Hand-over after the customer visit.

The customer sells garden machines from its own web shop. It wants an all-wheel-drive robotic lawn mower for large, hilly gardens. Owners complain that present machines slip on banks and tear the turf when they turn. Volume: 20,000 a year.

What it has to do:
- Mow 3,000 m² within two ten-hour days, at 22 m/min and with a swath of at least 350 mm. It finds its own way, with nothing buried or staked out.
- Cut at any height from 35 to 90 mm.
- Work on wet grass banks of 70%, turn there without scarring, and cross a 50 mm step.
- Leave no more than 30 mm uncut beside a wall that its flank touches. One side is enough.
- Run 1.8 hours on a charge from 36 V, at 135 W on average.
- Dock nose first in the brand's charging station: two contacts 30 mm apart, 141 mm above ground, 5 A.

Limits: 850 mm long, 600 wide, 350 high, 26 kg. One adult lifts it with both hands. The nose takes a 200 N push.

It stays outdoors all season and gets hosed down: IP46. Safety follows EN 50636-2-107. The blades stop when it is lifted, tipped, bumped or stopped by hand.

It travels by parcel carrier and there is no dealer. It must survive drops in its carton, and worn or failed parts must change with common hand tools, because a whole machine sent back eats the margin.

It sells as a premium product. Performance comes before cost, but buyers do compare prices.

The maker is a garden and appliance firm with its own assembly lines, press shop, plastics and light-metal foundry, machining, welding, painting and electronics. It has regular suppliers for rubber, motors, extrusions, forgings, springs and sheet work.

## Design

**What the bank asks of the wheels**

I plan on 23.6 kg. On a 70% slope (35°) gravity pulls back with 23.6 × 9.81 × 0.574 = 133 N. On wheels of 100 mm radius that is 13.3 N m, or 3.3 each if shared evenly. It isn't: with the centre of mass taken as 150 mm up and midway along a 465 mm wheelbase, the lower pair carries 73% of the weight and each lower wheel needs about 4.8 N m, before grass drag. The tyres need a friction of 0.7 on all four wheels, so all four are driven.

I put a motor in each hub, because belts or shafts from the body would have to cross a moving suspension and the cutting space. An 84 mm outrunner gives 1.4 N m, too little alone. A 4.5:1 planetary stage brings it to 6.3, and I rate the wheel at 5.6 N m, 12 peak. At 22 m/min the wheel turns at 35 rpm, and it can reach 60.

The hub turns on 6001 and 6000 bearings, one each side of the wheel's middle plane, on a fixed 12 mm shaft of 42CrMo4. The shaft is hollow for the motor lead and is clamped on flats 51 mm inboard. Take a knock of three times 70 N on a rear tyre's outermost studs, 82 mm from the flats, with 0.8 of it sideways at the ground: 210 × 0.082 + 168 × 0.1 = 34 N m. The flatted, bored section has a modulus of about 133 mm³, so 256 MPa, or about 510 with a notch factor of 2 at the flats' ends. Quenched and tempered, as it must be ordered, this steel yields at 900. Daily loads, a third of that knock, stay below its fatigue limit of about 450.

**Turning without tearing**

Steered front wheels are the obvious answer. To pivot about the middle of the rear axle they must turn 66°, and a 200 mm wheel then reaches about 100 mm beyond its centre. On a track of 422 that makes 622 mm, over the 600 allowed, and it needs at least one more drive. Plain skid steering scrubs the front tyres sideways.

So the front wheels carry free rollers and the nose slides round while the studded rear tyres hold. One row of eight rollers covers only 24° of each 45° pitch. Two rows, half a pitch apart, cover 48°, so a roller always meets the ground. The rollers are TPU on nylon cores, on 4 mm steel pins trapped between moulded carrier halves.

Each wheel has its own die-cast swing arm: 7.5° down and 3° up, 34 mm at the wheel. A rocking axle would be simpler, but separate arms also tell which wheels hang, by a magnet on each and a Hall sensor on the beam above it. The spring has 2 mm wire, 22 mm mean diameter and 5.5 coils, so 2.7 N/mm. Compressed 16.5 mm it gives 45 N, or 45 × 121/187 = 29 N at the wheel. Four carry about 12 kg of body; a heavier body settles a few millimetres.

**Two discs and an edge**

The cutters sit between the axles, where their circles can reach out in line with the wheels. Two discs sweep 202 mm each, on axes 199 mm apart across the mower. Abreast, they would collide. With one 54 mm behind the other the centres are 206 mm apart: the circles clear by 4 mm and the swaths overlap by 3. The swath is 401 mm.

For the edge I slide only the left disc, 36 mm outward on two rods. Its tips then run 236 mm from the centre line and the flank's outermost points, the hub caps, are at 260, so 24 mm stays uncut. The moving mass is about 1 kg, which pulls 6 N on the bank; the actuator gives 30. The price is a 33 mm strip between the discs on that pass, which the next pass must take.

The deck hangs on two parallel links 150 mm long, which keep it level from 30 to 100 mm. Vertical guide posts would do that too, but they would slide among wet clippings. A self-locking actuator raises a lever on which the lower link only rests, so a hump can float the deck up by 20 mm, or until a stop holds the blades at 102. The hanging parts weigh an estimated 3.4 kg, and the leverage is 2: 67 N against 200 rated.

Each disc has a 90 W motor and six swinging blades. I rate it at 0.28 N m and 2,800 rpm; the torque that wet grass takes has to be tested.

**Seeing over its own lid**

A 3D LiDAR and a stereo camera replace the buried wire. On the lid, the scanner would ride on an opening part. I put it ahead of the lid, centred at 281 mm and leaning 15° forward. Its scan plane then crosses the lid's middle at 281 + 250 × tan 15° = 348 mm, above the crown at 296, and the machine stays 306 mm high.

**Keeping water out, and making it**

Sealing every shell would need long seams round moving keys and vents. Instead the outer shells drain, and main board, computer and battery sit in one PP-GF30 tub. The keypad and light boards stay outside it and get a coat of varnish, with their plugs, keys, switches, encoder and buzzer masked. The tub's cover has 20 screws and a 3 mm cord squeezed by 23%. Leads into the tub end in sealed M12 or M8 plugs and have slack for the travel. The battery holds 135 W × 1.8 h = 243 Wh: 27 cells behind a hatch with eight screws.

At 20,000 a year, moulds and dies pay. Most visible shells are ASA or PP, 2.5 to 3 mm thick with draft. Hub shells, arms, clamps and axle beams are A380 castings, machined at most at bores, seats and holes. The deck's hangers and lever are stamped steel. Motors, gear sets, bearings, actuators and sensors are bought.

Assembly starts with the tub upside down: lift, deck, axle beams, then the finished wheels on their arms. Boards and battery follow, the cover closes and the tub is tested for leaks. Nose, body and top go on next, then discs and blades. Blades come off with a hex key, and a wheel with its arm comes away after one clip, one pin and one plug.

**Check against the brief**

The model that follows has none of the changes that I ask for below, such as brakes and a longer deck. They must be in it before release.

- Area: 0.4 m × 22 m/min is 528 m²/h, about 950 m² a charge, then at least 1.5 h charging. 3,000 m² takes about 10 h before overlap, turns and slowing at obstacles, so there is time in hand; to be tested.
- Speed: met, 38 m/min available. Swath: met, 401 mm. Heights: met, 30 to 100 mm. Whether swath, heights and edge stay so with the longer deck has to be checked.
- Finding its way: to be tested.
- 70% bank: missed across the slope. The rollers hold nothing sideways, so the rear tyres would have to hold all 133 N on about 95 N of weight, a friction of 1.4. It must mow such banks up and down and turn where the ground eases. With a friction of 0.7 the rear tyres hold it across only up to 0.7 / 2 = 35%, and front wheels that grip sideways would scrub or have to steer. Does the customer accept turns on such easier ground only? Straight up: to be tested, as wet grass may not give the friction of 0.7, in which case tyres and rollers need a coarser tread, and only 0.8 N m of rated torque is left for grass drag. At 26 kg, which the brakes and the longer deck may bring, a lower wheel needs 4.8 × 26 / 23.6 = 5.3 N m, and only 0.3 is left; if drag takes more, the gear ratio must rise. Standing still on the bank is missed too: with no mechanical brake, a stopped mower creeps on shorted motors, and a dead one rolls. All four hubs need spring-applied brakes that close at a stop or without power and hold at least those 5.3 N m at the wheel, or 5.3 / 4.5 = 1.2 at the motor. Their room, mass, release current and wiring have to be worked out, as the hubs' 8-core leads are full.
- Turf when turning: to be tested.
- 50 mm step: to be tested. The body clears 63 mm, or 51 with the front springs on their stops; with the rear hanging as well, it clears 45 and the nose would touch, so the bumper's lower edge must rise by more than 5 mm. Before a step, the controller raises the deck to 70 mm or more.
- Edge: met, 24 mm, on the left only.
- Running time: 1.8 h if the average stays at 135 W, with nothing in reserve, not even for holding the brakes open; to be tested. The 36 V are missed: nine cells in series give 32.4 V nominal, 37.8 full. Ten would give 36 V and 270 Wh, so 2 h; their room and the station's voltage have to be worked out.
- Docking: spacing of the contacts met, 30 mm. They stand 141 mm up only under a 12 kg body; each kilogram more sinks them by 9.81 / (4 × 1.13 N/mm) = 2.2 mm, so the springs must be matched to the weighed body. 5 A: to be tested.
- Size: met, 750 × 520 × 306 mm. Mass: 23.6 kg by estimate, which leaves 2.4 for the brakes, the longer deck, three more cells and the other changes; to be weighed with all of them.
- Hand load: 23.6 × 9.81 / 2 = 116 N a side, which I round up to 120 for the grips. At 26 kg it would be 26 × 9.81 / 2 = 128 N. That higher pull, and the 200 N on the nose, are to be tested.
- IP46, a season's sun on the plastics, carton drops and the blade stops: to be tested. At 243 Wh, over the 100 that travel exempt, the battery is dangerous goods, which the parcel carrier has to accept.
- EN 50636-2-107: missed at the blades, which the deck doesn't cover all round; the rest is to be tested. The right disc's blade tips pass about 11 mm behind the deck's rear edge. With the left disc slid out, its tips pass about 6 mm beyond the edge behind the left front wheel. The deck must reach past both circles, far enough to keep feet off the blades. Under the battery hatch, 88 mm up, its rim would stop the blades at 88 − 23 = 65 mm, so the battery must make way or the discs shrink; that, how far the deck must reach, and the room at the left front wheel have to be worked out.
- Bumper: it trips after 2 mm and has 10 more. Stopping from mowing speed in 9 mm needs a friction of about 0.76, doubtful on wet grass, and from 60 rpm it can't stop in time. So the controller slows the mower to 12 m/min when it heads for something that it sees: on level ground, 9 mm then takes a friction of 0.23. Down a 70% bank it takes 0.7 + 0.23 / 0.82 = 0.98, more than wet grass gives, so there the bumper still runs onto its stops. What it fails to see, it still hits at full speed. The bumper needs a longer travel or soft stops, and the mower a lower speed down banks; both have to be worked out before release, then tested.
- Lift sensing: beyond 25° of pitch the uphill wheels nearly hang, so only the downhill pair and the tilt sensor count. On a 35° bank the uphill end can thus be raised slowly by 10°, blades running, before the tilt sensor trips at 45°. That stays open: a further sensor, which notices a lift at nose or tail, has to be worked out.
- Hand-tool repair: met for blades, wheels and battery. The main board lies behind the shells and 20 cover screws, and the seal must be tight again afterwards: to be tested.
- Cost: not costed. Four geared hubs and 32 rollers add to it.

design.py (build123d, millimetres) builds the pieces and their assembly, and ends with product, the parts list, where each made piece names the folder of its shop programs. Its other words: bodies: what moves as one, the first standing still; joins: how the copies of a body hold; joints: a tree, each at 0 in the pose drawn; after: joints that move first; holds_by: the pair that keeps a setting, or hand, or load; stops: copies that meet at the end of a range; loops: pins that close a linkage; couples: gears, screws, belts and cables; followers: pushed along until they touch; rolls: how it runs on the floor; springs: their two ends; cables: drawn only; order: each copy with the way it comes from, and how far; show: about six seconds of the product at work; comes_out: pulls right out; along: threaded on before the wire is fixed; yearly: how many are made in a year; spec: the ratings, loads, sizes and flows of such a product; drives: what moves each axis; unit: two parts of one bought reducer or screw. Part 1 of 4:

FILE: design.py
"""All-wheel-drive robotic lawn mower. x runs from nose to tail, z up; the mower's left side is -y."""

import math
from functools import cache

from build123d import *


# Mouldings and their screws
WALL = 3
THIN = 2.5
DRAFT = 1
SLIGHT = 0.7  # draft of ribs, bosses and cores
SHUT_OFF = 3.5  # draft where the mould's steel shuts on steel
COVE, THIN_COVE = WALL / 2, THIN / 2  # radii in the corners between walls
BOSS, PILOT, CLEAR, BITE = 8.4, 3.1, 4.5, 12  # for tapping screws 3.9
SMALL_BOSS, SMALL_PILOT, SMALL_CLEAR, SMALL_BITE = 6.2, 2.3, 3.4, 9  # for tapping screws 2.9

PITCH = {3: 0.5, 4: 0.7, 5: 0.8, 6: 1.0}  # metric coarse threads

# Running gear
AXLE_X = 232.5
WHEEL_R = 100
WHEEL_Y = 211

# Body surround. Outlines are half plans of corners (x, y, length that is rounded off)
FLANK = [(-165, 157, 24), (-122, 192, 14), (-92, 251, 30), (102, 251, 22), (133, 152, 14), (215, 122, 5)]
SURROUND_LEVELS = [  # height, nose, how far the flank has leant in
    (112, [(-384, 0, 60), (-369, 150, 55), (-270, 152, 20)], 0),
    (183, [(-370, 0, 56), (-355, 140, 50), (-265, 146, 20)], 1.3),
    (227, [(-329, 0, 50), (-320, 117, 34), (-255, 135, 20)], 3),
    (262, [(-328, 0, 50), (-319, 116, 34), (-255, 134, 20)], 3.7),
]
SURROUND_END = 163
NOSE_X, NOSE_Z, SILL_Z = -378.6, 120, 136
SILL = [(-420, NOSE_Z, 0), (-299, NOSE_Z, 0), (-297, 156, 14), (-250, 167, 15), (-150, 168, 16), (-126, SILL_Z, 0), (260, SILL_Z, 0)]
WAIST = [(-420, 212, 0), (-172, 241, 25), (-72, 209.5, 20), (96, 211.5, 12), (160, 246, 6), (186, 270, 0), (260, 270, 0)]  # seam under the top shell
ROOF_WINDOW = [(-290, 58, 8), (-235, 110, 8), (-150, 110, 4), (-135, 142, 6), (-98, 142, 6), (-88, 124, 4), (112, 124, 4), (119, 143, 5), (130, 141.5, 3), (142, 137, 3), (150, 124, 4), (240, 105, 0)]
GRIP_X, GRIP_Y, GRIP_Z, GRIP_TOP = 50, 226, 117, 156
VENTS = [((-146, 173), (-80, 244), (-0.72, 0.69), (192, 199, 206)), ((104, 228), (127, 170), (0.93, 0.36), (179, 186, 193, 200, 207))]  # ends, facing, heights
VENT_SLOT = 4.2
REFLECTOR, REFLECTOR_Y = (112, 14, 189), 247.8  # length, height, level
REFLECTOR_PEGS, PEG_D, PEG_GRIP, PEG_HEAD = (-42, 0, 42), 3, 2.15, (5, 1)  # hot-staked behind the wall
SOCKET_Y, SOCKET_Z = 38, (127, 156)
BROW = (-348, 90, 0.6)  # the sunk panel round the camera pod: front, half width, depth

# Top shell: sections (x, crown, crease y and z, three points of the wing, height at WING_Y)
WING_Y = 264
HOOD = [
    (-345, 227, (80, 225), (96, 223.5), (135, 220), (195, 205), 180),
    (-270, 245, (95, 241), (111, 236.5), (146, 232), (200, 217), 192),
    (-173, 262, (109, 257), (125, 249.5), (158, 245), (205, 228), 203),
    (-50, 271, (123, 265), (139, 255), (170, 246), (208, 232), 208),
    (70, 271, (128, 265), (143, 257), (172, 248), (209, 233), 208),
    (190, 272, (118, 271), (132, 265), (160, 252), (205, 226), 188),
]
TOP_PLAN = [(-333, 0, 50), (-324, 119, 34), (-255, 137, 20), (-170, 155, 24), (-123, 192, 14), (-91, 249, 30), (101, 249, 22), (134, 162, 14), (181, 122, 6), (184, 60, 5)]
TOP_END = (112, 113)  # where the rear cover takes over, and half its width there
POD_NOTCH, LIP = (-307, 58), 1.8

# Lid, bezel and stop key
LID_X, SEAT_Z, SEAT_R, SEAT_HOLE = 36, 273, 138, 108
CROWN_Z, CROWN_R = 296, 743
BEZEL_R, BEZEL_SKIRT, LID_R, LID_WALL = 135, 126, 115, 2
LID_FRONT, LID_GAP = -59, 3.6
LID_PIVOT, LID_OPEN = (-53, 283.4), 101.5  # open, it leans past upright on the bezel
LID_LUG_Y, PANEL_LUG_Y, LUG_WIDTH, LUG_R, LID_PIN = 28, 32.5, 4, 3.6, 3
LATCH_X, LATCH_SCREW_Y, LATCH_KICK, STRIKER_Z = 112, 11, 5, 289
BEZEL_SCREWS = [(LID_X + 119.5 * math.cos(math.radians(a)), 119.5 * math.sin(math.radians(a))) for a in (62, 112, 160, -160, -112, -62)]
PANEL_TOP = SEAT_Z + THIN
KEY_PLAN = [(131, 47, 8), (155, 70, 3), (169, 40, 16), (178, 0, 20)]
KEY_Z = (284, 298)
KEY_PIVOT, KEY_SWING, KEY_ARM_Y, KEY_LUG_Y = (96, 280.4), 4, 45, 49.5  # the key swings on two arms under the lid
KEY_SPRINGS, KEY_FEET = [(141, -20), (141, 20)], [(153, -9), (153, 9)]
KEY_PLUNGERS = [(139, -32), (139, 32)]  # 1.8 of their 3 mm open a switch, and either switch stops the mower
SWITCH_NECK, SWITCH_H, SWITCH_TRAVEL = 6, 17.5, 4
SAFETY_AT, SAFETY_KEY = (115, 31), (18, 14, 12)
LATCH_BOSS_Z = 266
DISPLAY, DIAL_X, KEY_PITCH, MAT_FEET = (-8, 46, 70), 66, (30, 66), 36
KEYPAD_Z, KEYPAD_SCREWS = 261.4, [(38, -48), (38, 48), (118, -22), (118, 22)]
KEYPAD_OUTLINE = [(32, -54), (120, -54), (146, -41), (146, 41), (120, 54), (32, 54)]
KEYPAD_PLUG, DISPLAY_PLUG = (37, 32), (37, 0)
BUZZER = (104, -38)
SOUND_HOLES = [(BUZZER[0] + 8 * k, BUZZER[1] - 10) for k in (-1, 0, 1)]  # open downward, out of the rain
MAT_EAVES, MAT_HEM = 2.5, 260
BOARD = 1.6

# LiDAR
LIDAR_AT, LIDAR_LEAN, LIDAR_R = (-213.5, 0, 281), 15, 25.5
LIDAR = Plane(LIDAR_AT).rotated((0, -LIDAR_LEAN, 0))
COLLAR_H = 13
COLLAR_FOOT = [(-37, 21, 6), (10, 40, 10), (36, 29, 9)]
COLLAR_TOP = [(-29, 16, 13), (4, 33, 14), (29, 18, 13)]
LIDAR_SEAT_Z = 226
LIDAR_SCREWS = [(-200 + dx, dy) for dx in (-27, 27) for dy in (-27, 27)]

# Camera pod: half sections (y, z, rounding) at its front and at its back
POD_X = (-368, -307.5)
POD_SECTION = [[(53, 188, 7), (65, 210, 8), (53, 225, 6)], [(53.8, 187.2, 7), (65.9, 210, 8), (53.8, 231, 6)]]
POD_LEAN, POD_FINS, POD_FIN_PITCH = 8, 11, 7.6
LENS_Y, LENS_Z = 36, 207
CAMERA_FRONT, CAMERA_SCREW_Y = -356, 16
PANE_SEAT, PANE_INSET = 2.5, 3.5  # the window's recess: depth, and from the pod's outline
PANE_BEAD = (3, 0.5)  # channel round the window's seat for a bead of silicone adhesive: width, depth

# Rear cover, lamp and tail
REAR_LEVELS = [(216, [(90, 172, 0), (323, 117, 34), (334, 0, 50)]), (250, [(90, 166, 0), (317, 111, 32), (328, 0, 48)]), (277, [(90, 136, 0), (285, 72, 24), (294, 0, 34)])]
REAR_TOP = Plane((TOP_END[0], 0, SEAT_Z), x_dir=(1, 0, -0.03), z_dir=(0.03, 0, 1))
LEDGE = Plane((SURROUND_END, 0, 221), x_dir=(1, 0, -0.012), z_dir=(0.012, 0, 1))
LAMP_X, LAMP_END, LAMP_Z, LAMP_H = 247, 330, 234.5, 10.5
FLUTES, FLUTE_PITCH, FLUTE_DEPTH = 22, 4.2, 0.55
RAIN_X, RAIN_PAD, RAIN_Y = 255, (31, 70), 19
TAIL_LEVELS = [
    (66, [(150, 170, 0), (300, 152, 12), (350, 127, 26), (356, 0, 50)]),
    (126, [(150, 182, 0), (300, 174, 16), (353, 148, 34), (361, 0, 50)]),
    (165, [(150, 182, 0), (285, 177, 18), (337, 152, 34), (347, 0, 50)]),
    (197, [(150, 180, 0), (255, 175, 30), (324, 134, 34), (340, 0, 50)]),
    (212, [(150, 172, 0), (255, 152, 30), (328, 120, 36), (344, 0, 50)]),
    (226, [(150, 164, 0), (255, 137, 30), (333, 114, 36), (349, 0, 50)]),
]
FENDER = [(140, 205, 0), (255, 202, 28), (312, 176, 28), (338, 125, 22), (341, 60, 0)]
TAIL_END, TAIL_BOTTOM = 358.3, [(300, 72, 0), (390, 69, 0)]
LIGHT_Z, LIGHT_SCREWS = 230, [(286, -30), (286, 30)]

# Side guards
GUARD_PLAN = [(-120, 150, 0), (-106, 250, 30), (106, 250, 30), (120, 150, 0)]
GUARD_LEVELS = [(62, 6.5), (72.5, 6.3), (74.5, 5.1), (80, 5), (83, 3.5), (128, 2), (SILL_Z, -1)]  # height, outset
GUARD_END, GUARD_HEM = 185, [(-170, 71, 0), (-108, 71, 3), (-97, 64, 3), (97, 64, 3), (108, 71, 3), (170, 71, 0)]
GUARD_COMB = (192, 199, 206, 213)  # notches in the hem of each end
GUARD_NOTCHES, NOTCH_Z = [(72, 251, 0), (85, 249.5, -14), (96, 244, -38), (104, 235, -58), (109.5, 222, -76), (112, 208, -82)], 128.5  # round the shoulder: x, y, turn
GUARD_SCREWS = [(-69, 228), (69, 228)]

# Bumper and nose frame
BUMPER_X, BUMPER_BACK, BUMPER_Y, BUMPER_SWEEP = -392, -346, 246, 1230
BUMPER_Z = (69, 103, 118.5)
BUMPER_LAND = 63.2  # for the gate
BUMPER_TRAVEL, BUMPER_BOSS = 12, 13
BUMPER_GUIDES = [(-82, 90), (82, 90)]  # y, z
BUMPER_SENSORS, BUMPER_MAGNET_X, BUMPER_MAGNET_T = [(-42, 88), (42, 88)], -361, 5
CONTACT_Y, CONTACT_Z, CONTACT_T, CONTACT_R = 15, 141, 0.8, 0.5
CONTACT = [(-30, 5.5), (0, 5.5), (0, 4), (4, 4), (6, 3.15), (13, 3.15), (14, 2.15)]  # half outline: blade, shank, and a tab 6.3 x 0.8 to IEC 61210
CONTACT_DETENT = (9.5, 1.7)  # place and diameter of the tab's hole
FRAME_X = BUMPER_BACK + BUMPER_TRAVEL
FRAME_SCREWS = [(-268, -45), (-268, 45)]
GUIDE_D, GUIDE_LENGTH, GUIDE_THREAD = 6, 40, 9.5  # shoulder screws ISO 7379
BUMPER_INSERT_X = FRAME_X + WALL - GUIDE_LENGTH

# Chassis tub and its cover
TUB_PLAN = [(-282, 106, 45), (290, 106, 45)]
FLOOR_Z, SADDLE_Z, RIM_Z, FLANGE = 163, 191, 206, 15
TUB_FLOOR = [(-330, FLOOR_Z, 0), (-135, FLOOR_Z, 4), (-108, SADDLE_Z, 4), (106, SADDLE_Z, 4), (127, FLOOR_Z, 2), (340, FLOOR_Z, 0)]
COVER_TOP = [(-330, 212, 0), (-245, LIDAR_SEAT_Z, 6), (-120, LIDAR_SEAT_Z, 8), (-85, 256, 8), (122, 256, 8), (160, 214, 6), (340, 214, 0)]


def both(points):
    """The points and their images on the other side of the mower."""
    return [(x, side * y, *rest) for side in (-1, 1) for x, y, *rest in points]


COVER_SCREWS = both([(x, 115.5) for x in (-228, -152, -78, 0, 78, 155, 232)] + [(-291.5, 42), (286, 102), (299.5, 30)])
TOP_SCREWS = both([(-304, 88, 218), (-116, 131, 235), (133, 132, 244)])  # x, y, height of the post
WING_SCREWS = both([(-20, 196)])
SURROUND_SCREWS = both([(-190, 131), (-55, 134), (52, 134)])
REAR_SCREWS = both([(198, 131), (313, 56)])
BAY_X, BAY_Y, BAY_Z = (141, 195), 90.5, 101  # battery well
PACK = (53, 180, 77)
HATCH_SCREWS = both([(134, 34), (149, 97.5), (187, 97.5), (202, 44)])
STRAP_SCREWS = [(134, 0), (202, 0)]
BATTERY_STRAP = (80, 24, 1.5, (STRAP_SCREWS[1][0] - STRAP_SCREWS[0][0]) / 2)  # length, width, thickness, from the middle to a hole
GASKET = (BAY_X[1] - BAY_X[0] + 5.4, 2 * BAY_Y + 5.4, 3, 3)  # width, length, thickness, corner
GASKET_WINDOW, GASKET_BAR = (49, 54), 7
MAIN_Z, MAIN_SCREWS = 214, both([(-12, 80), (112, 80), (50, 80)])
COMPUTER_Z, COMPUTER_SCREWS = 182, both([(-216, 40), (-146, 40)])
MOTOR_LEAD, SMALL_LEAD = 5, 3
LARGE, SMALL, PLUG_LENGTH, ELBOW = 12, 8, 25, (22, 19)  # circular connectors M12 x 1 and M8 x 1; an angled plug's reach and height
FLOOR_SOCKETS = {
    "front left": (LARGE, -192, -80), "front right": (LARGE, -192, 80), "rear left": (LARGE, 269, -76), "rear right": (LARGE, 269, 76),
    "left disc": (LARGE, -90, -72), "right disc": (LARGE, -66, 72), "shift": (LARGE, -66, -72), "charge": (LARGE, -268, 0),
    "front left arm": (SMALL, -192, -60), "front right arm": (SMALL, -192, 60), "rear left arm": (SMALL, 269, -56), "rear right arm": (SMALL, 269, 56),
    "left bumper": (SMALL, -266, -72), "right bumper": (SMALL, -266, 72),
}
COVER_SOCKETS = {"lidar": (LARGE, -140, -60), "camera": (LARGE, -140, 40), "keypad": (LARGE, -140, 72), "light": (SMALL, 228, 0), "rain": (SMALL, 228, -24)}
ANGLED = {"lidar": 90, "camera": 180, "keypad": 0}  # the way that the lead leaves, degrees
VENT_PLUG, VENT_HOLE = (228, -50), 12
CORD, CORD_GROOVE = 3, 2.3  # the cover's seal, squeezed by 23 %

# Suspension
PIVOT_Y, SPRING_Y = 24, 145
DROOP, BUMP = 7.5, 3  # on the droop stop the spring is all but slack, so a wheel that hangs always gets there
ARM_HALF, HEEL = 18.6, (21, 9)
BEAM_HALF, PIN_HEAD = 23, 24.3
LIFT_SENSOR_Y, LIFT_SENSOR_Z = 70, 25
CLAMP_X, CLAMP_LENGTH, CLAMP_TOP, CLAMP_BOSS = 17, 30, 12, 16  # its screws are tightened to 3.5 N m
SADDLE_RIB, SADDLE_RIB_Y = (44, 5, 8), 6.5  # two under the arm's saddle: length, thickness, depth; from the clamp's screws
BEAM_SCREWS = [(0, y) for y in (-88, -52, 52, 88)]
BEAM_WALL, BEAM_PEGS, BEAM_PEG_D = 3.5, [(0, -34), (0, 34)], 4
LEAD_IN = 0.5
BUFFER_Z, BEAM_END = 32.5, SPRING_Y + 18
BEAM_HEM = [(BEAM_END + 40, 49, 0), (72, 44, 14), (40, -10, 12)]
PIN_D, ARM_BORE, CLAMP_HALF = 8, 10, 23
PIN_R = PIN_D / 2 - 0.02
PIN_GROOVE, CLIP_GROOVE = -2 * PIN_HEAD, (7, 0.95)  # for a clip DIN 6799 size 7

# Hub motors, along their own z from the joint between shell and cover
DRUM_R, FLANGE_R, FLANGE_T, BOLT_R = 47.5, 63, 6, 57
OUTER_ROW_BOLTS, INNER_ROW_BOLTS, CLOSING_BOLTS = 22.5, 45, 78.75  # first of four, degrees
SHAFT_D, SHAFT_FLATS, SHAFT_BORE, SHAFT_ENDS = 12, 10, 6.5, (-86, 17)
STATOR_Z, GEAR_Z = (-27, -9.5), (-2, 6)
OUTER_BEARING_Z, INNER_BEARING_Z, SEAL_Z = 9.5, -35, -41
RING_GEAR_D, SPIGOT_D, HUB_RATIO = 86, 91, 4.5
RING_SEAT = RING_GEAR_D - 0.08  # shrunk on
STUD_Z, STUD_THREAD = 36, (4, 10)
SHAFT_COLLAR, SHAFT_NOSE, SHAFT_BORE_END = 15, 10, -19
STATOR_FLAT, CARRIER_HEX, LEAD_HOLE = 6.5, 10.4, (5, -23.5)
JOURNAL, SLIP = 0.01, -0.01  # m5 for the rotor's bearing; g6 for the wheel's, whose inner rings stand still
END_FLOAT = 0.3  # between the wheel's bearings and the shaft's shoulders
RING_LUGS, STUD_FLAT = [90 * k + 45 for k in range(4)], 3.7
OUTER_BEARING, INNER_BEARING, SEAL_D = (10, 26, 8), (12, 28, 8), 22  # 6000, 6001
OUTER_SEAT, INNER_SEAT = OUTER_BEARING[1] - 0.01, INNER_BEARING[1] - 0.01  # N7, for outer rings that turn
SPIGOT, O_RING_SEAT, SUNK_D = 3, (48.2, 1.5), 9.2

# Wheels
ROLLERS, ROLLER_R, ROLLER_LENGTH, TREAD = 8, 15, 44, 3
ROLLER_AT = WHEEL_R - ROLLER_R
CARRIER_T, CARRIER_PEGS = 15.5, (45, 225)
ROW_Z = FLANGE_T + CARRIER_T
RIM_R, TYRE_R, TYRE_Z, STUD_ROWS = 84, 90, (-32, 37), 24
COVER_R, DISH_R, COVER_Z = {"front": 76, "rear": 87}, {"front": 50, "rear": 56}, 42.5
CAP_R, CAP_RING, CAP_Z, BADGE = 18, 1, (28, 49), (22, 1)
HOOK_R, HOOK_HALF, BARB = (7.8, 9.3), 3, 0.7  # the cap's three hooks

# Cutting deck; heights are above the blades
CUT, CUT_RANGE, SHIFT = 80, (30, 100), 36
CEILING = 102  # floating, the deck meets the tub with its blades this high, 12 under the hand grips
DISCS = {"left": (-22, -99), "right": (32, 100)}
DISC_R, BLADE_AT, BLADES = 84, 75.5, 6
BLADE = (35, 18, 0.6, 10)  # length, width, thickness, from its heel to the pivot
DECK_PLAN = [(-92, -243, 6), (56, -243, 16), (86, -190, 16), (122, -60, 30), (122, 162, 14), (103, 208, 12), (-56, 208, 8), (-108, 170, 20), (-108, -50, 6), (-156, -64, 10), (-156, -146, 12), (-104, -178, 10), (-102, -212, 8)]
DECK_ROOF = [(-211, 23, 0), (-222.5, 11.8, COVE), (-246, 8.8, 0)]  # y, z and rounding where the left side dips under the hand grip
DECK_EAVES = [(-217, 13, COVE), (-221.5, 9.2, 0), (-246, 6.1, 0)]  # its underside
SKID_Z = -8  # skirts and skids reach below the blades
SKIRTS = [(-93, 14, (-250, -186)), (-54, 22, (164, 215))]  # start and length of the ramp, and from where to where in y
SKIDS = [(y, -106, -76) for y in (14, 56, 98, 140)] + [(y, -153, -128) for y in (-75, -105, -135)] + [(-229, -94, -70), (-215, -99, -92)]  # y, and from where to where in x
DRAINS, SLOT_R = [(-98, 0), (65, 0), (104, 0), (-90, 150), (108, 120), (-140, -90), (100, -80), (66, -196)], 10.5
DECK_Z, DECK_RIM, CUTTER_Z, CUTTER = 13, 23, 23, (68, 40)
WING_RIB_Z, WING_RIB_T, WING_RIB_RUN = 34, 1.8, 60  # two deep ribs carry the deck's left wing: crest, thickness there, and length of a sloping end
CUTTER_BOLT_R, DISC_BOLT_R = 26, 16
CUTTER_SHAFT, KEYWAY = 8, (2, 5)  # key to DIN 6885
DISC_HUB = ((14, 4.5), (44, 7, 12), (18, CUTTER_Z - 2))  # pilot, flange and boss: diameter and heights
BEVEL, BLADE_EYE = 15, 6.2
BLADE_SCREW_HEAD = [(0, 3.4), (4.2, 3.4), (5, 2.6), (5, 1.1), (3, 1.1), (3, 0)]
BLADE_SCREW_THREAD, BLADE_SCREW_SOCKET, BLADE_SCREW_RELIEF = (4, 6), (3, 1.8), (3.1, 1.1)
SHIFT_ROD_X, SHIFT_ROD_Y, SHIFT_ROD_Z, SHIFT_ROD_D = 45, (-178, -56), 28, 8
STRAP_BOLT_X = SHIFT_ROD_X - 13
ROD_STRAP = (2 * SHIFT_ROD_X + 12, 9, 1.5, STRAP_BOLT_X)
SHIFT_AT, SHIFT_EYE_Y, TONGUE = (50, 32), -143, (15, 49)
SHIFT_FEET = [(69, -60), (69, -90)]

# Deck linkage: two links between two like hangers. The actuator raises a lever, on which the lower link only rests
LINK, LINK_HALF, LINK_R, LINK_WINDOW, LINK_BORE = 150, 42.7, 7, (100, 15), 8.1
HANGER_X, HANGER_PINS, HANGER_EAR, HANGER_EYE = 22, [(0, 25), (44, 57)], 9, PIN_D + 0.15
HANGER_BASE, HANGER_HALF, HANGER_T, HANGER_R = (-75, 20), 45, 2, 2
HANGER_SCREWS, HANGER_WINDOW, HANGER_GAP = both([(-66, 30), (11, 30)]), (-55, -6, 34), 20
LINK_GROOVE, LINK_NECK = -2 * HANGER_HALF - 0.2, (10, 1.8)  # a square neck keeps each pin from turning: across its corners, and its length
LINK_Z = SADDLE_Z - HANGER_PINS[1][1]  # of the lower link's pivot


def link_angle(cut):
    """How far the links point upward when the blades stand at that height."""
    return math.degrees(math.asin((cut + DECK_Z + WALL + HANGER_PINS[0][1] - LINK_Z) / LINK))


LINK_X = HANGER_X - LINK * math.cos(math.radians(link_angle(CUT)))
FLOAT = 8  # degrees, 20 at the deck
LEVER_T, LEVER_R, LEVER_SLOT, LEVER_PIN = 2.5, 8, (74, 83), 6
TOE, TOE_WELL = 5, (-48, -14, 10.5)  # the well in the deck: from where to where in x, and its floor
LIFT_AT, LIFT_BOLT, LIFT_TUBE_Z, LIFT_NUT = (-53, 0), 26, 156, (64, 68)


# ---------------------------------------------------------------- shapes that recur


def tan(degrees):
    return math.tan(math.radians(degrees))


def polar(radius, degrees):
    return radius * math.cos(math.radians(degrees)), radius * math.sin(math.radians(degrees))


def whole(half):
    """A half plan, from nose to tail, closed by its mirror image."""
    return [*half, *[(x, -y, cut) for x, y, cut in reversed(half) if y]]


def outline(corners, z, inset=0.0):
    """A closed outline through corners (x, y, rounding), moved inward by inset; z is a height or a function of x."""
    flat = [Vector(x, y) for x, y, _ in corners]
    sense = math.copysign(1, sum(a.cross(b).Z for a, b in zip(flat, flat[1:] + flat[:1])))
    points, cuts = [], []
    for k, corner in enumerate(flat):
        before, after = (corner - flat[k - 1]).normalized(), (flat[(k + 1) % len(flat)] - corner).normalized()
        fold = 1 + before.dot(after)
        moved = corner + Vector(0, 0, sense).cross(before + after) * (inset / fold)
        points.append(Vector(moved.X, moved.Y, z(moved.X) if callable(z) else z))
        cuts.append(corners[k][2] and max(corners[k][2] - inset * sense * before.cross(after).Z / fold, 0.5))
    edges, ends = [], []
    for k, point in enumerate(points):
        legs = [(points[j] - point, cuts[j]) for j in (k - 1, (k + 1) % len(points))]
        ends.append([point + leg.normalized() * cuts[k] * min(1, 0.96 * leg.length / (cuts[k] + other or 1)) for leg, other in legs])
    for k, point in enumerate(points):
        if cuts[k]:
            edges.append(Edge.make_bezier(ends[k][0], point, ends[k][1]))
        edges.append(Edge.make_line(ends[k][1], ends[(k + 1) % len(points)][0]))
    return Wire(edges)


def skin(*outlines):
    return Solid.make_loft(list(outlines), ruled=True)


def prism(corners, z0, z1, draft=DRAFT, inset=0.0):
    """The outline at z0, narrowing toward z1 by the draft (widening, if that is negative)."""
    return skin(outline(corners, z0, inset), outline(corners, z1, inset + abs(z1 - z0) * tan(draft)))


def oblong(x0, x1, y0, y1, cut=0):
    return [(x0, y0, cut), (x1, y0, cut), (x1, y1, cut), (x0, y1, cut)]


def pad(x0, x1, y0, y1, z0, z1, draft=SLIGHT, cut=0):
    return prism(oblong(x0, x1, y0, y1, cut), z0, z1, draft)


def rib(a, b, root, tip, thickness=2.0):
    """A drafted rib from a to b in plan; the thickness is that at its tip."""
    across = Vector(0, 0, 1).cross(Vector(*b) - Vector(*a)).normalized() * (thickness / 2)
    corners = [Vector(*a) - across, Vector(*b) - across, Vector(*b) + across, Vector(*a) + across]
    return prism([(c.X, c.Y, 0) for c in corners], tip, root, -SLIGHT)


def peg(at, z0, z1, d, draft=-SLIGHT):
    """A round of diameter d at z0, which narrows toward z1 by the draft: as it stands, a boss from its tip to its root."""
    base = Plane((at[0], at[1], z0), x_dir=(1, 0, 0), z_dir=(0, 0, z1 - z0))
    if not draft:
        return Solid.make_cylinder(d / 2, abs(z1 - z0), base)
    return Solid.make_cone(d / 2, d / 2 - abs(z1 - z0) * tan(draft), abs(z1 - z0), base)


def bore(at, z0, z1, d):
    return peg(at, z0, z1, d, 0)


def pilot(at, z0, z1, d=PILOT):
    """A cored hole for a tapping screw, with a lead-in at its mouth z0."""
    way, r = math.copysign(1, z1 - z0), d / 2
    return Pos(at[0], at[1]) * spun([(0, z0 - way), (r + 0.4, z0 - way), (r + 0.4, z0), (r, z0 + way * 0.5), (r - abs(z1 - z0) * tan(0.6), z1), (0, z1)])


def blind_thread(mouth, way, d, depth):
    """A tapped hole on the z axis, and three pitches of its tap drill beyond it."""
    r, end = (d - PITCH[d]) / 2, depth + 3 * PITCH[d]
    return spun([(x, mouth + way * z) for x, z in ((0, 0), (d / 2, 0), (d / 2, depth), (r, depth), (r, end), (0, end + 0.6 * r))])


def screw_well(at, floor, mouth):
    """A clearance hole through a floor of one wall, and the well that a driver reaches it by."""
    way = math.copysign(1, mouth - floor)
    seat = floor + way * WALL
    return Pos(at[0], at[1]) * spun([(0, floor - way), (CLEAR / 2, floor - way), (CLEAR / 2, seat), (4.5, seat), (4.5 + abs(mouth - seat) * tan(SLIGHT), mouth), (0, mouth)])


def spun(profile):
    """A profile of (radius, z), revolved about z; a third number rounds that corner."""
    section = Face(Wire.make_polygon([(r, 0, z) for r, z, *_ in profile]))
    for r, z, radius in (corner for corner in profile if any(corner[2:])):
        section = section.fillet_2d(radius, [section.vertices().sort_by_distance((r, 0, z))[0]])
    return Solid.revolve(section, 360, Axis.Z)


def under(profile, lift=0.0, reach=330, floor=20):
    """All that lies under a side profile of (x, z, rounding), right across the mower."""
    corners = [(x, z + lift, cut) for x, z, cut in profile] + [(profile[-1][0], floor, 0), (profile[0][0], floor, 0)]
    return Solid.extrude(Plane.XZ.offset(-reach) * Face(outline(corners, 0)), (0, -2 * reach, 0))


def level(profile, x):
    """The height of a side profile at x."""
    return next(z0 + (z1 - z0) * (x - x0) / (x1 - x0) for (x0, z0, _), (x1, z1, _) in zip(profile, profile[1:]) if x <= x1)


def height(plane, x):
    """The height of a sloping plane at x."""
    return plane.origin.Z + (x - plane.origin.X) * plane.x_dir.Z / plane.x_dir.X


def hexagon(across_flats, z0, z1):
    return prism([(*polar(across_flats / math.sqrt(3), 60 * k), 0) for k in range(6)], z0, z1, 0)


def corners_at(sketch, *points):
    return [sketch.vertices().sort_by_distance((x, y, 0))[0] for x, y in points]


def edges_at(shape, axis, place):
    """The edges that lie flat at that place along the axis."""
    return shape.edges().filter_by(Plane(axis.position, z_dir=axis.direction)).filter_by_position(axis, place - 0.01, place + 0.01)


def roots_on(shape, axis, place):
    """The edges round all that stands in the middle of the flat faces at that place."""
    faces = shape.faces().filter_by(axis).filter_by_position(axis, place - 0.01, place + 0.01)
    return [edge for face in faces for wire in face.inner_wires() for edge in wire.edges()]


def inside_corners(solid, least=0):
    """The sharp edges, longer than least, at which two faces meet round a hollow."""
    found, met = [], {}
    for face in solid.faces():
        for edge in face.edges():
            met.setdefault(edge, []).append(face)
    for edge, faces in met.items():
        if len(faces) == 2 and edge.length > least:
            a, b = (face.normal_at(edge @ 0.5) for face in faces)
            if a.dot(b) < 0.7 and faces[0].distance_to(edge @ 0.5 + (b - a * a.dot(b)) * 0.1) < 0.02:
                found.append(edge)
    return found


def dished(solid, mouth, radius):
    """A form that is open at the height mouth, with the edge between its walls and its floor rounded."""
    walls = [face for face in solid.faces() if abs(face.normal_at().Z) < 0.1]
    floor = [face for face in solid.faces() if face not in walls and abs(face.center().Z - mouth) > 0.1]
    return solid.fillet(radius, [edge for face in floor for edge in face.edges() if any(edge in wall.edges() for wall in walls)])


def sides(solid):
    return [solid, solid.mirror(Plane.XZ)]


def across(half):
    """A half section (y, z, rounding) closed by its mirror image."""
    return [*half, *[(-y, z, cut) for y, z, cut in reversed(half)]]


ALONG_X = Plane.YZ  # takes (y, z) in plan and x as the height
ALONG_Y = Plane.ZX  # takes (z, x) in plan and y as the height


# ---------------------------------------------------------------- body


@cache
def surround_walls(inset):
    flank = lambda lean: [(x + math.copysign(lean, -x), y - lean * 1.2, cut) for x, y, cut in FLANK]
    return skin(*[outline(whole(nose + flank(lean)), z - inset * 0.3 * (z == 183), inset * (1.35 if z > 183 else 1.05)) for z, nose, lean in SURROUND_LEVELS])


@cache
def surround_form(inset):
    with BuildPart() as form:
        add(surround_walls(inset))
        add(under(WAIST, -inset), mode=Mode.INTERSECT)
    return form.part


def pod_form(inset=0.0, past=0.0):
    front, back = (outline(across(section), x, inset) for section, x in zip(POD_SECTION, (POD_X[0], POD_X[1] + past)))
    return ALONG_X * skin(front, back)


def pod_pocket():
    return ALONG_X * prism(across(POD_SECTION[1]), POD_X[1] + 0.5, -420, -SLIGHT, -0.3)


def surround_end():
    return pad(SURROUND_END, 300, -200, 200, SILL_Z - 1, 280, -DRAFT)


def socket_window():
    return ALONG_X * pad(-SOCKET_Y, SOCKET_Y, *SOCKET_Z, -366, -420, -DRAFT, 2)


def vent_cutter(a, b, facing, z0, z1, depth=(-14, 22)):
    """A wedge through the wall between a and b, which opens toward the outside."""
    walls = []
    for out in depth:
        spread = out * tan(2.5)
        ends = [Vector(*p) + Vector(way * spread, out / facing[1]) for p, way in ((a, -1), (b, 1))]
        walls.append(Wire.make_polygon([(p.X, p.Y, z) for p, z in ((ends[0], z0 - spread), (ends[1], z0 - spread), (ends[1], z1 + spread), (ends[0], z1 + spread))]))
    return skin(*walls)


def surround_wells():
    """Where screws go down through the surround: place and floor."""
    return [(p, RIM_Z) for p in SURROUND_SCREWS] + [(p, SILL_Z) for p in both(GUARD_SCREWS)]


def camera_holes():
    """For the camera's screws and its lead."""
    return [ALONG_X * bore((y, LENS_Z), -310, -300, SMALL_CLEAR) for y in (-CAMERA_SCREW_Y, CAMERA_SCREW_Y)] + [ALONG_X * bore((0, LENS_Z + 7), -310, -300, 9)]


def make_surround():
    grip = lambda more, y: outline([(100, -GRIP_X - more / 4, 0), (GRIP_TOP + more, -GRIP_X - more / 4, 9), (GRIP_TOP + more, GRIP_X + more / 4, 9), (100, GRIP_X + more / 4, 0)], y)
    length, tall, z = REFLECTOR
    wells = surround_wells()
    with BuildPart() as room:
        add(surround_form(WALL))
        add([
            *sides(rib((-GRIP_X + 1, GRIP_Y - 1.8), (GRIP_X - 1, GRIP_Y - 1.8), 215, GRIP_Z + 0.5, 1.4)),  # back of the hand grip
            rib((POD_X[1] + 2, -50), (POD_X[1] + 2, 50), 230, LENS_Z - 10, 2.6),  # carries the camera
            *[peg(p, z, 245, 13.5) for p, z in wells],
        ], mode=Mode.SUBTRACT)
    with BuildPart() as shell:
        add(surround_form(0))
        add(room.part, mode=Mode.SUBTRACT)
        add([
            under(SILL) - sides(pad(-GRIP_X - 5, GRIP_X + 5, GRIP_Y - 8, GRIP_Y + 4, 100, 150)),
            surround_end(),
            prism(whole(ROOF_WINDOW), 200, 280, -DRAFT),
            pad(-400, NOSE_X, -100, 100, 100, 150, 0),  # land for the gate
            socket_window(),
            pod_pocket(),
            pad(BROW[0], -300, -BROW[1], BROW[1], 195, 240, -3, 8) - surround_walls(BROW[2]),
            *[s for a, b, facing, levels in VENTS for h in levels for s in sides(vent_cutter(a, b, facing, h - VENT_SLOT / 2, h + VENT_SLOT / 2))],
            *sides(ALONG_Y * skin(grip(-0.5, 240), grip(0, 247.6), grip(18, 251.5))),
            *sides(ALONG_Y * pad(z - tall / 2 - 0.2, z + tall / 2 + 0.2, -length / 2 - 0.2, length / 2 + 0.2, REFLECTOR_Y, 252, -2)),
            # screw holes
            *camera_holes(),
            *[s for x in REFLECTOR_PEGS for s in sides(ALONG_Y * bore((z, x), 240, 250, PEG_D + 0.3))],
            *[screw_well(p, floor, 250) for p, floor in wells],
            *[bore(p, 200, 220, CLEAR) for p in WING_SCREWS],
            *[bore((x, y), 215, 235, 16) for x, y, _ in TOP_SCREWS if x < -200],
        ], mode=Mode.SUBTRACT)
    return shell.part


def reflector_plate(peg_profile):
    length, tall, _ = REFLECTOR
    with BuildPart() as plate:
        with BuildSketch():
            RectangleRounded(length, tall, 1)
        extrude(amount=2, taper=2)
        with Locations(*[(side * (length / 2 - 2.5 * k), 0, 2) for side in (-1, 1) for k in range(1, 6)]):
            Box(1, tall, 0.8, mode=Mode.SUBTRACT)
        add([Pos(x, 0) * spun([(0, 0), (PEG_D / 2, 0), *peg_profile]) for x in REFLECTOR_PEGS])
    return plate.part


def make_reflector():
    d, tall = PEG_HEAD
    return reflector_plate([(PEG_D / 2, -PEG_GRIP), (d / 2, -PEG_GRIP), (d / 2, -PEG_GRIP - tall), (0, -PEG_GRIP - tall)])


@cache
def hood(drop):
    """The top surface: a crowned bonnet between two creases, and a wing on each side."""
    sections, steps = [], [0, 0.5, 1.4, 2.5, 4]
    for x, crown, *points, edge in HOOD:
        flank = [[Vector(x, side * y, z - drop) for y, z in (*points, (WING_Y, edge))] for side in (-1, 1)]
        floor = [Vector(x, side * WING_Y, 150) for side in (-1, 1)]
        sections.append(Wire([
            Edge.make_bezier(flank[0][0], (x, 0, 2 * crown - points[0][1] - drop), flank[1][0]),
            Edge.make_spline(flank[1], parameters=steps),
            Edge.make_line(flank[1][-1], floor[1]), Edge.make_line(floor[1], floor[0]), Edge.make_line(floor[0], flank[0][-1]),
            Edge.make_spline(flank[0][::-1], parameters=[steps[-1] - s for s in steps[::-1]]),
        ]))
    return Solid.make_loft(sections)


@cache
def top_form(inset):
    plan, seam = whole(TOP_PLAN), lambda up: lambda x: level(WAIST, min(x, 178)) + up - inset * 0.5
    seat = Pos(LID_X, 0) * spun([(0, 244), (SEAT_R + 12 - inset, 244), (SEAT_R + 3 - inset, SEAT_Z - 4 - inset / 2), (SEAT_R - inset / 2, SEAT_Z - inset, inset), (0, SEAT_Z - inset)])
    plinth = prism(whole(COLLAR_FOOT), -COLLAR_H - inset, -COLLAR_H - 29, -32, inset * 0.6 - 2)
    plinth = LIDAR * (plinth.fillet(COVE, edges_at(plinth, Axis.Z, -COLLAR_H - inset)) if inset else plinth)
    with BuildPart() as form:
        add(hood(inset * 1.05))
        add(skin(outline(plan, 170, inset - 1), outline(plan, seam(3.5), inset), outline(plan, seam(15), inset + 8), outline(plan, 300, inset + 10)), mode=Mode.INTERSECT)
        add([seat & pad(-200, TOP_END[0] + 8 - inset, -200, 200, 230, 280, 8), plinth])
    return form.part


def make_top_shell():
    feet = TOP_SCREWS + [(x, y, level(WAIST, x) + 0.1) for x, y in WING_SCREWS]
    bosses = [peg((x, y), z, z + 30, BOSS) for x, y, z in feet]
    with BuildPart() as room:
        add(top_form(WALL))
        add(bosses, mode=Mode.SUBTRACT)
    with BuildPart() as shell:
        add(top_form(0))
        # lips round the pod's notch and along the rear wings
        lips = [pad(-321, POD_NOTCH[0] + 3, -POD_NOTCH[1] - 3, POD_NOTCH[1] + 3, 238, 225, -20, 5), *sides(pad(TOP_END[0] + 4, 170, TOP_END[1] - 3, TOP_END[1] + 3, 275, 262, -20, 2))]
        add([lip & hood(-LIP) for lip in lips])
        add([
            under(WAIST) - [boss for boss in bosses if boss.center().X < -200],
            bore((LID_X, 0), 200, 300, 2 * SEAT_HOLE),
            pad(TOP_END[0] - 1, 260, -TOP_END[1], TOP_END[1], 230, 300, -DRAFT),
            pad(-360, POD_NOTCH[0], -POD_NOTCH[1], POD_NOTCH[1], 215, 260, -DRAFT, 4),
            peg((LIDAR_AT[0] + 3.5, 0), 235, 300, 58, -DRAFT),
            *[pilot((x, y), z, z + (22 if abs(y) > 190 else 18 if x > 0 else BITE)) for x, y, z in feet],
            *[bore(p, 262, 280, SMALL_CLEAR) for p in BEZEL_SCREWS],
        ], mode=Mode.SUBTRACT)
        add(room.part, mode=Mode.SUBTRACT)
    return shell.part


@cache
def rear_walls(inset):
    return skin(*[outline(whole(plan), z - inset * 0.35 * (z == 250), inset * (1.5 if z > 250 else 1.05)) for z, plan in REAR_LEVELS])


@cache
def rear_form(inset):
    with BuildPart() as form:
        add(rear_walls(inset))
        split(bisect_by=REAR_TOP.offset(-inset), keep=Keep.BOTTOM)
    return form.part


def lamp_band(play=0.0):
    """The band that the rear lens fills: pointed at the front, and widening toward the tail."""
    half, grow = LAMP_H / 2 + play, 110 * tan(SLIGHT)
    corners = [(LAMP_X - play, LAMP_Z + half), (LAMP_X + 9 - play, LAMP_Z - half), (LAMP_X + 110, LAMP_Z - half - grow), (LAMP_X + 110, LAMP_Z + half + grow)]
    return Solid.extrude(Face(Wire.make_polygon([(x, -160, z) for x, z in corners])), (0, 320, 0))


def make_rear_cover():
    x, y = TOP_END[0] - 0.3, TOP_END[1] - 0.6
    with BuildPart() as room:
        add(rear_form(WALL))
        creases = room.faces().filter_by(REAR_TOP).sort_by(Axis.Z)[-1].edges() + room.edges().filter_by(Plane.XY).filter_by_position(Axis.Z, 240, 255)
        fillet(creases.filter_by_position(Axis.X, TOP_END[0], 400), WALL)
        add([peg(p, 215, 280, BOSS - 1.2, -0.55) for p in REAR_SCREWS] + [peg(p, LIGHT_Z + BOARD, 280, SMALL_BOSS - 0.6) for p in LIGHT_SCREWS], mode=Mode.SUBTRACT)
    with BuildPart() as cover:
        add(rear_form(0))
        add(room.part, mode=Mode.SUBTRACT)
        split(bisect_by=LEDGE, keep=Keep.TOP)
        add([
            prism(whole([(60, 200, 0), (SURROUND_END + 1, 200, 0), (SURROUND_END + 1, 140, 0), (183, 124, 0), (183, y, 0), (x, y, 0)]), 250, 290, -DRAFT),
            pad(60, SURROUND_END + 0.4, -200, 200, 210, 256, -DRAFT),
            bore((LID_X, 0), 240, 290, 2 * SEAT_HOLE),
            prism(mat_plan(), 260, 290, -DRAFT, -MAT_EAVES - 1),
            lamp_band(0.15) - rear_walls(WALL + 1),
            bore((RAIN_X, -RAIN_Y), 255, 280, 16),
            *[pilot(p, height(LEDGE, p[0]), 253 if p[0] > 300 else 251, PILOT) for p in REAR_SCREWS],
            *[pilot(p, LIGHT_Z + BOARD, 254, SMALL_PILOT) for p in LIGHT_SCREWS],
        ], mode=Mode.SUBTRACT)
        # three ribs before and behind the rain sensor
        with BuildSketch(REAR_TOP):
            for start, end in ((180, RAIN_X - 20), (RAIN_X + 20, 297)):
                with Locations(*[((start + end) / 2 - TOP_END[0], k * 15) for k in (-1, 0, 1)]):
                    RectangleRounded(end - start, 7, 1.5)
        extrude(amount=1.2, taper=25)
    return cover.part

def lens_flutes():
    """Upright prisms along each leg and round its corner; one flank runs nearly with the mould's draw."""
    (low, plan), (high, top) = REAR_LEVELS[:2]
    foot, lean = outline(plan + [(90, 0, 0)], low, FLUTE_DEPTH - 0.8), Vector(top[1][0] - plan[1][0], top[1][1] - plan[1][1], high - low)
    first = LAMP_X + 20 - plan[0][0]
    roots = [foot.position_at((first + k * FLUTE_PITCH) / foot.length) - lean / 2 for k in range(FLUTES)]
    return [s for p in roots for s in sides(Solid.extrude(Face(Wire.make_polygon([p, p + (*polar(6, -SHUT_OFF), 0), p + (*polar(6, 90 - SHUT_OFF), 0)])), 2 * lean))]


def make_rear_lens():
    with BuildPart() as lens:
        add(rear_walls(-0.8))
        add(rear_walls(2.6), mode=Mode.SUBTRACT)
        add(lamp_band(), mode=Mode.INTERSECT)
        add(lens_flutes(), mode=Mode.SUBTRACT)
        split(bisect_by=ALONG_X.offset(LAMP_END), keep=Keep.BOTTOM)  # land for the gate
    return lens.part


def make_rain_pad():
    with BuildPart() as plate:
        with BuildSketch():
            SlotOverall(RAIN_PAD[1], RAIN_PAD[0], rotation=90)
        extrude(amount=2.5, taper=3)
        chamfer(plate.edges().group_by(Axis.Z)[-1], 0.8)
        with Locations((0, RAIN_Y, 2.5)):
            Cone(11, 10, 1.8, align=(Align.CENTER, Align.CENTER, Align.MIN))
        with Locations((0, -RAIN_Y, 1.7)):
            Cone(7, 8, 0.8, align=(Align.CENTER, Align.CENTER, Align.MIN), mode=Mode.SUBTRACT)
        add([peg((0, -RAIN_Y), 0, -2.3, 15, DRAFT)])
        add([bore((0, -RAIN_Y + y), -5, 5, 3.1) for y in (-3.2, 3.2)], mode=Mode.SUBTRACT)
    return plate.part


@cache
def tail_walls(inset):
    return skin(*[outline(whole(plan), z - inset * 0.6 * (190 < z < 220), inset * 1.05) for z, plan in TAIL_LEVELS])


@cache
def tail_form(inset):
    with BuildPart() as form:
        add(tail_walls(inset))
        split(bisect_by=LEDGE.offset(-inset), keep=Keep.BOTTOM)
    return form.part


def ledge_opening():
    return prism(whole([(140, 122, 0), (300, 92, 25)]), 214, 230, 0)


def tail_cutout():
    return ALONG_X * prism(across([(104, 50, 0), (99, 88, 3)]), 335, 380, -DRAFT)


def fender_plan():
    return prism(whole([(SURROUND_END + 1, 182, 45), (400, 182, 0)]), 180, 250, 0)


def fender_corners():
    return pad(SURROUND_END, 215, -200, 200, 190, 240, 0) - fender_plan()


def make_tail():
    with BuildPart() as room:
        add(tail_form(WALL))
        fillet(room.faces().filter_by(LEDGE).sort_by(Axis.Z)[-1].edges().sort_by(Axis.X)[1:], COVE)
    with BuildPart() as tail:
        add(tail_form(0))
        add(room.part, mode=Mode.SUBTRACT)
        add(under(FENDER), mode=Mode.SUBTRACT)
        add([pad(100, SURROUND_END + 1, -200, 200, 190, 240, 0), fender_corners(), under(TAIL_BOTTOM)], mode=Mode.SUBTRACT)
        add(ledge_opening(), mode=Mode.SUBTRACT)
        split(bisect_by=ALONG_X.offset(TAIL_END), keep=Keep.BOTTOM)
        # name-plate recess, diffuser and its slots
        add(tail_cutout(), mode=Mode.SUBTRACT)
        for section in ([(90, 152, 4), (90, 174, 4)], [(103, 80, 0), (94, 124, 8)]):
            add(ALONG_X * prism(across(section), 325, 380, -2) - tail_walls(1.4), mode=Mode.SUBTRACT)
        add([ALONG_X * pad(7.5 * k - 1.5, 7.5 * k + 1.5, 93, 119, 345, 365, -DRAFT) for k in range(-11, 12)], mode=Mode.SUBTRACT)
        add([bore(p, 214, 230, CLEAR) for p in REAR_SCREWS], mode=Mode.SUBTRACT)
    return tail.part


@cache
def guard_form(inset):
    levels = GUARD_LEVELS[:-1] + [(SILL_Z - inset, GUARD_LEVELS[-1][1] + inset * 0.3)]
    return skin(*[outline(GUARD_PLAN, z - inset * 0.3 * (70 < z < 90), inset - out) for z, out in levels])


def guard_ends():
    return pad(-140, 140, 130, GUARD_END, 55, 140, -SHUT_OFF)


def grip_back():
    return Plane((0, GRIP_Y - THIN, GRIP_Z - THIN), z_dir=(0, 1, tan(SHUT_OFF)))


def grip_pocket():
    return pad(-GRIP_X, GRIP_X, 200, 270, GRIP_Z, 160, -SLIGHT)


def guard_comb():
    return [pad(-130, 130, y - 1.5, y + 1.5, 69, 77, 3) for y in GUARD_COMB]


def guard_backing():
    """A band that follows the notches' backs."""
    line = lambda out: [(p.X, p.Y, 0) for x, y, turn in GUARD_NOTCHES[1:] for p in (Vector(x, y) + Vector(along, out).rotate(Axis.Z, turn) for along in (-4.8, 4.8))]
    return prism(line(-2.2) + line(7)[::-1], NOTCH_Z - 2, SILL_Z - 1, -DRAFT) & guard_form(1)


def make_side_guard():
    with BuildPart() as guard:
        add(guard_form(0))
        add(guard_form(THIN), mode=Mode.SUBTRACT)
        add([guard_ends(), pad(-98, 98, 170, 217, 125, 140, 0, 12)], mode=Mode.SUBTRACT)
        add([under(GUARD_HEM), *guard_comb()], mode=Mode.SUBTRACT)
        # hand grip: a floor and two cheeks
        add(pad(-GRIP_X - THIN, GRIP_X + THIN, 200, 251, GRIP_Z - THIN, SILL_Z - 1, -DRAFT).split(grip_back(), Keep.TOP))
        add([rib((side * (GRIP_X + 1.5), GRIP_Y - 2), (side * (GRIP_X + 1.5), 245), SILL_Z - 1.5, 152, 1.8) for side in (-1, 1)])
        add(grip_pocket(), mode=Mode.SUBTRACT)
        # notches round the shoulder; the wall steps in behind them
        backing = guard_backing()
        add([backing, backing.mirror(Plane.YZ)])
        for x, y, turn in GUARD_NOTCHES:
            notch = Pos(x, y) * Rot(0, 0, turn) * pad(-3.5, 3.5, -0.4, 6, NOTCH_Z, 140, -3)
            add([notch, notch.mirror(Plane.YZ)], mode=Mode.SUBTRACT)
        add([peg(p, SILL_Z - BITE - 1, SILL_Z - 1, BOSS) for p in GUARD_SCREWS])
        add([pilot(p, SILL_Z, SILL_Z - BITE + 1) for p in GUARD_SCREWS], mode=Mode.SUBTRACT)
    return guard.part


@cache
def bumper_form(inset):
    """A swept beam whose ends rise as wings, and a tray under the nose. The carbon grain is the mould's texture."""
    low, edge, top = BUMPER_Z
    back, r = BUMPER_BACK + inset, BUMPER_SWEEP - inset
    rise = lambda z: lambda x: z - inset + (x - BUMPER_BACK) * tan(DRAFT)
    tray = whole([(-385, 0, 60), (-373, 149, 26), (-300, 151, 0)])
    with BuildPart() as form:
        with BuildSketch(Plane.XZ.shift_origin((BUMPER_X + BUMPER_SWEEP, 0, 0))):
            Polygon((-r, low + inset), (-r + 60, low - 8 + inset), (-r + 60, top + 1 - inset), (-r + 14, top - inset), (-r, edge - inset / 2), align=None)
        revolve(axis=Axis((BUMPER_X + BUMPER_SWEEP, 0, 0), (0, 0, 1)))
        add(prism(whole([(-400, 222 - inset, 0), (-366, BUMPER_Y - 6 - inset, 0), (back, BUMPER_Y - inset * 0.7, 0)]), 50, 130, 0), mode=Mode.INTERSECT)
        add(ALONG_X * prism(across([(158 + inset / 2, edge + 1 - inset, 0), (186 + inset / 2, top + 6 - inset, 0)]), -340, -400, -DRAFT), mode=Mode.SUBTRACT)
        add(skin(outline(tray, 96, inset - 5), outline(tray, edge + 3 - inset / 2, inset - 4.5), outline(tray, rise(top), inset + 5)) & pad(-400, back, -200, 200, 50, 130, 0))
    return form.part


def make_bumper():
    root, top = BUMPER_X + 3, BUMPER_Z[2] - 0.5
    with BuildPart() as bumper:
        add(bumper_form(0))
        add(bumper_form(WALL), mode=Mode.SUBTRACT)
        split(bisect_by=Plane.XY.offset(BUMPER_LAND), keep=Keep.TOP)
        # cheeks that run back under the nose
        inside = bumper_form(1.5)
        for cheek in sides(ALONG_X * pad(150.3, 154, 86.5, top + 0.5, root, -300, 0.6)):
            add([cheek & inside, cheek & pad(BUMPER_BACK, -290, -200, 200, 50, 130, 0)])
        # ribs, guide bosses and magnet seats
        add([ALONG_X * rib((y, 60), (y, 104), root, BUMPER_BACK - 12, 1.5) & inside for y in (-200, -125, 0, 125, 200)])
        add([ALONG_X * peg(p, BUMPER_INSERT_X, root, 12) & inside for p in BUMPER_GUIDES])
        add([ALONG_X * peg(p, BUMPER_MAGNET_X, root - 2, SMALL_BOSS + 0.6) & inside for p in BUMPER_SENSORS])
        add([ALONG_X * pilot(p, BUMPER_MAGNET_X, root + 2, SMALL_PILOT) for p in BUMPER_SENSORS], mode=Mode.SUBTRACT)
        add([ALONG_X * bore(p, BUMPER_INSERT_X, root + 3, 6) for p in BUMPER_GUIDES], mode=Mode.SUBTRACT)
    return bumper.part


def pod_face(inset=0.0):
    return Plane((POD_X[0] + 1 + inset, 0, POD_SECTION[0][2][1]), x_dir=(0, 1, 0), z_dir=(1, 0, tan(POD_LEAN)))


def make_camera_pod():
    top = POD_SECTION[0][2][1]
    with BuildPart() as room:
        add(pod_form(THIN, 0.5))
        split(bisect_by=pod_face(5), keep=Keep.TOP)
        fillet(room.faces().sort_by(Axis.X)[0].edges(), THIN_COVE)
    with BuildPart() as pod:
        add(pod_form())
        split(bisect_by=pod_face(), keep=Keep.TOP)
        add(room.part, mode=Mode.SUBTRACT)
        # recess for the window, whose seat stands as an island inside the channel for the adhesive
        recess = pod_form(2).split(pod_face(PANE_SEAT + PANE_BEAD[1]), Keep.BOTTOM) & ALONG_X * prism(across(POD_SECTION[0]), -355, -375, -2, PANE_INSET)
        seat = (ALONG_X * prism(across(POD_SECTION[0]), -355, -375, 2, PANE_INSET + PANE_BEAD[0])).split(pod_face(PANE_SEAT), Keep.TOP)
        add(recess - seat, mode=Mode.SUBTRACT)
        add([ALONG_X * pad(k * POD_FIN_PITCH - 1.8, k * POD_FIN_PITCH + 1.8, top + 1.5, top + 4.8, -320, -344, SLIGHT) - pod_form(1) for k in range(-(POD_FINS // 2), POD_FINS // 2 + 1)])
        # lens openings, and counterbored seats behind the window
        add([ALONG_X * peg((y, LENS_Z), -350, -370, 17, -6) for y in (-LENS_Y, LENS_Y)], mode=Mode.SUBTRACT)
        for y in (-CAMERA_SCREW_Y, CAMERA_SCREW_Y):
            add(ALONG_X * peg((y, LENS_Z), CAMERA_FRONT, -361, 11))
            add([ALONG_X * peg((y, LENS_Z), CAMERA_FRONT - 2, -370, 6.4), ALONG_X * bore((y, LENS_Z), -350, -362, SMALL_CLEAR)], mode=Mode.SUBTRACT)
    return pod.part


def make_camera_window():
    with BuildPart() as pane:
        add(ALONG_X * prism(across(POD_SECTION[0]), -355, -375, 0, 3.9))
        split(bisect_by=pod_face(0.5), keep=Keep.TOP)
        split(bisect_by=pod_face(PANE_SEAT), keep=Keep.BOTTOM)
    return pane.part


def collar_form(inset):
    return skin(outline(whole(COLLAR_FOOT), -COLLAR_H - inset, inset), outline(whole(COLLAR_FOOT), -COLLAR_H + 4 - inset / 3, inset + 0.08), outline(whole(COLLAR_TOP), -inset, inset * 0.7))


def collar_drains():
    return sides(Pos(-13, 30.5) * Rot(0, 0, 22) * pad(-13, 13, -4, 4, -COLLAR_H - 1, -COLLAR_H + 3, 3))


def make_lidar_collar():
    with BuildPart() as collar:
        add(collar_form(0))
        add(collar_form(2), mode=Mode.SUBTRACT)
        add(bore((0, 0), -COLLAR_H, 1, 2 * LIDAR_R + 1), mode=Mode.SUBTRACT)
        add(collar_drains(), mode=Mode.SUBTRACT)
    return collar.part


# ---------------------------------------------------------------- lid, panel and stop key


def crown(drop):
    """All that lies under the domed top of lid and bezel."""
    edge = BEZEL_R + 10
    sag = lambda r: CROWN_Z - drop - CROWN_R + math.sqrt(CROWN_R**2 - r**2)
    arc = Edge.make_three_point_arc((0, 0, sag(0)), (edge / 2, 0, sag(edge / 2)), (edge, 0, sag(edge)))
    rim = Wire.make_polygon([(edge, 0, sag(edge)), (edge, 0, 260), (0, 0, 260), (0, 0, sag(0))], close=False)
    return Pos(LID_X, 0) * Solid.revolve(Face(Wire([arc, *rim.edges()])), 360, Axis.Z)


def lid_plan(grow, front):
    with BuildSketch() as plan:
        with Locations((LID_X, 0)):
            Circle(LID_R + grow)
        with Locations((front - 50, 0)):
            Rectangle(100, 300, mode=Mode.SUBTRACT)
        fillet(plan.vertices().group_by(Axis.X)[0], 30 + grow)
    return Solid.extrude(Pos(0, 0, 270) * plan.sketch.face(), (0, 0, 35))


def key_room(draft):
    """It leaves a seam of 1 round the key, at the height of the bezel's shoulder."""
    return prism(whole(KEY_PLAN[:2] + [(200, 72, 0)]), 270, 305, -draft, 16 * tan(draft) - 1)


def bezel_skirt():
    return Pos(LID_X, 0) * spun([(BEZEL_SKIRT - 2, SEAT_Z), (BEZEL_SKIRT, SEAT_Z), (BEZEL_SKIRT + 0.2, 284), (BEZEL_SKIRT - 2.2, 284)])


def make_bezel():
    with BuildPart() as room:
        add(peg((LID_X, 0), 278, 300, 2 * BEZEL_R - 7, 2) & crown(THIN))
        add(bezel_skirt(), mode=Mode.SUBTRACT)
        fillet(room.edges().filter_by(Plane.XY).filter_by_position(Axis.Z, 280, 285), THIN_COVE)
    with BuildPart() as bezel:
        with BuildSketch(Plane.XZ.shift_origin((LID_X, 0, 0))):
            Polygon((0, 279), (BEZEL_R - 1, 279), (BEZEL_R, 281), (BEZEL_R - 0.02, 281.9), (BEZEL_R - 2.5, 286), (BEZEL_R - 2.5, 300), (0, 300), align=None)
        revolve(axis=Axis((LID_X, 0, 0), (0, 0, 1)))
        add(crown(0), mode=Mode.INTERSECT)
        add(room.part, mode=Mode.SUBTRACT)
        add(bezel_skirt())
        add([peg(p, PANEL_TOP, 285, SMALL_BOSS) for p in BEZEL_SCREWS])
        add([pilot(p, PANEL_TOP, PANEL_TOP + 8.5, SMALL_PILOT) for p in BEZEL_SCREWS], mode=Mode.SUBTRACT)
        add([lid_plan(0.7, LID_FRONT - LID_GAP), key_room(SHUT_OFF)], mode=Mode.SUBTRACT)
        # room for the lid's edge to swing
        add(prism(whole([(LID_FRONT - LID_GAP + 0.3, 66, 5), (LID_FRONT + 0.5, 79.5, 3), (LID_FRONT + 14, 83, 0)]), 283, 295, 0), mode=Mode.SUBTRACT)
    return bezel.part


def lug_block(y, tip, root):
    return pad(LID_PIVOT[0] - 4.2, LID_PIVOT[0] + 20, y - LUG_WIDTH / 2, y + LUG_WIDTH / 2, tip, root, -SLIGHT)


def about_pivot(wire):
    """A side profile, drawn about the lid's pivot, right across the hinge."""
    return Solid.extrude(Pos(LID_PIVOT[0], 50, LID_PIVOT[1]) * Rot(90, 0, 0) * Face(wire), (0, -100, 0))


def lug_profile(angles, *corners):
    """Round the pin through three angles, and back by the corners."""
    arc = [polar(LUG_R, a) for a in angles]
    return about_pivot(Wire([Edge.make_three_point_arc(*arc), *Wire.make_polygon([arc[-1], *corners, arc[0]], close=False).edges()]))


def lug_windows():
    """The lid's front edge swings in under the panel's lugs; the mould reaches that place from below."""
    (x, z), half = LID_PIVOT, LUG_WIDTH / 2 + 0.2
    return [pad(x - LUG_R - 0.3, x - 0.9, y - half, y + half, z, SEAT_Z - 1, -SHUT_OFF) - panel_lug_profile() for y in (-PANEL_LUG_Y, PANEL_LUG_Y)]
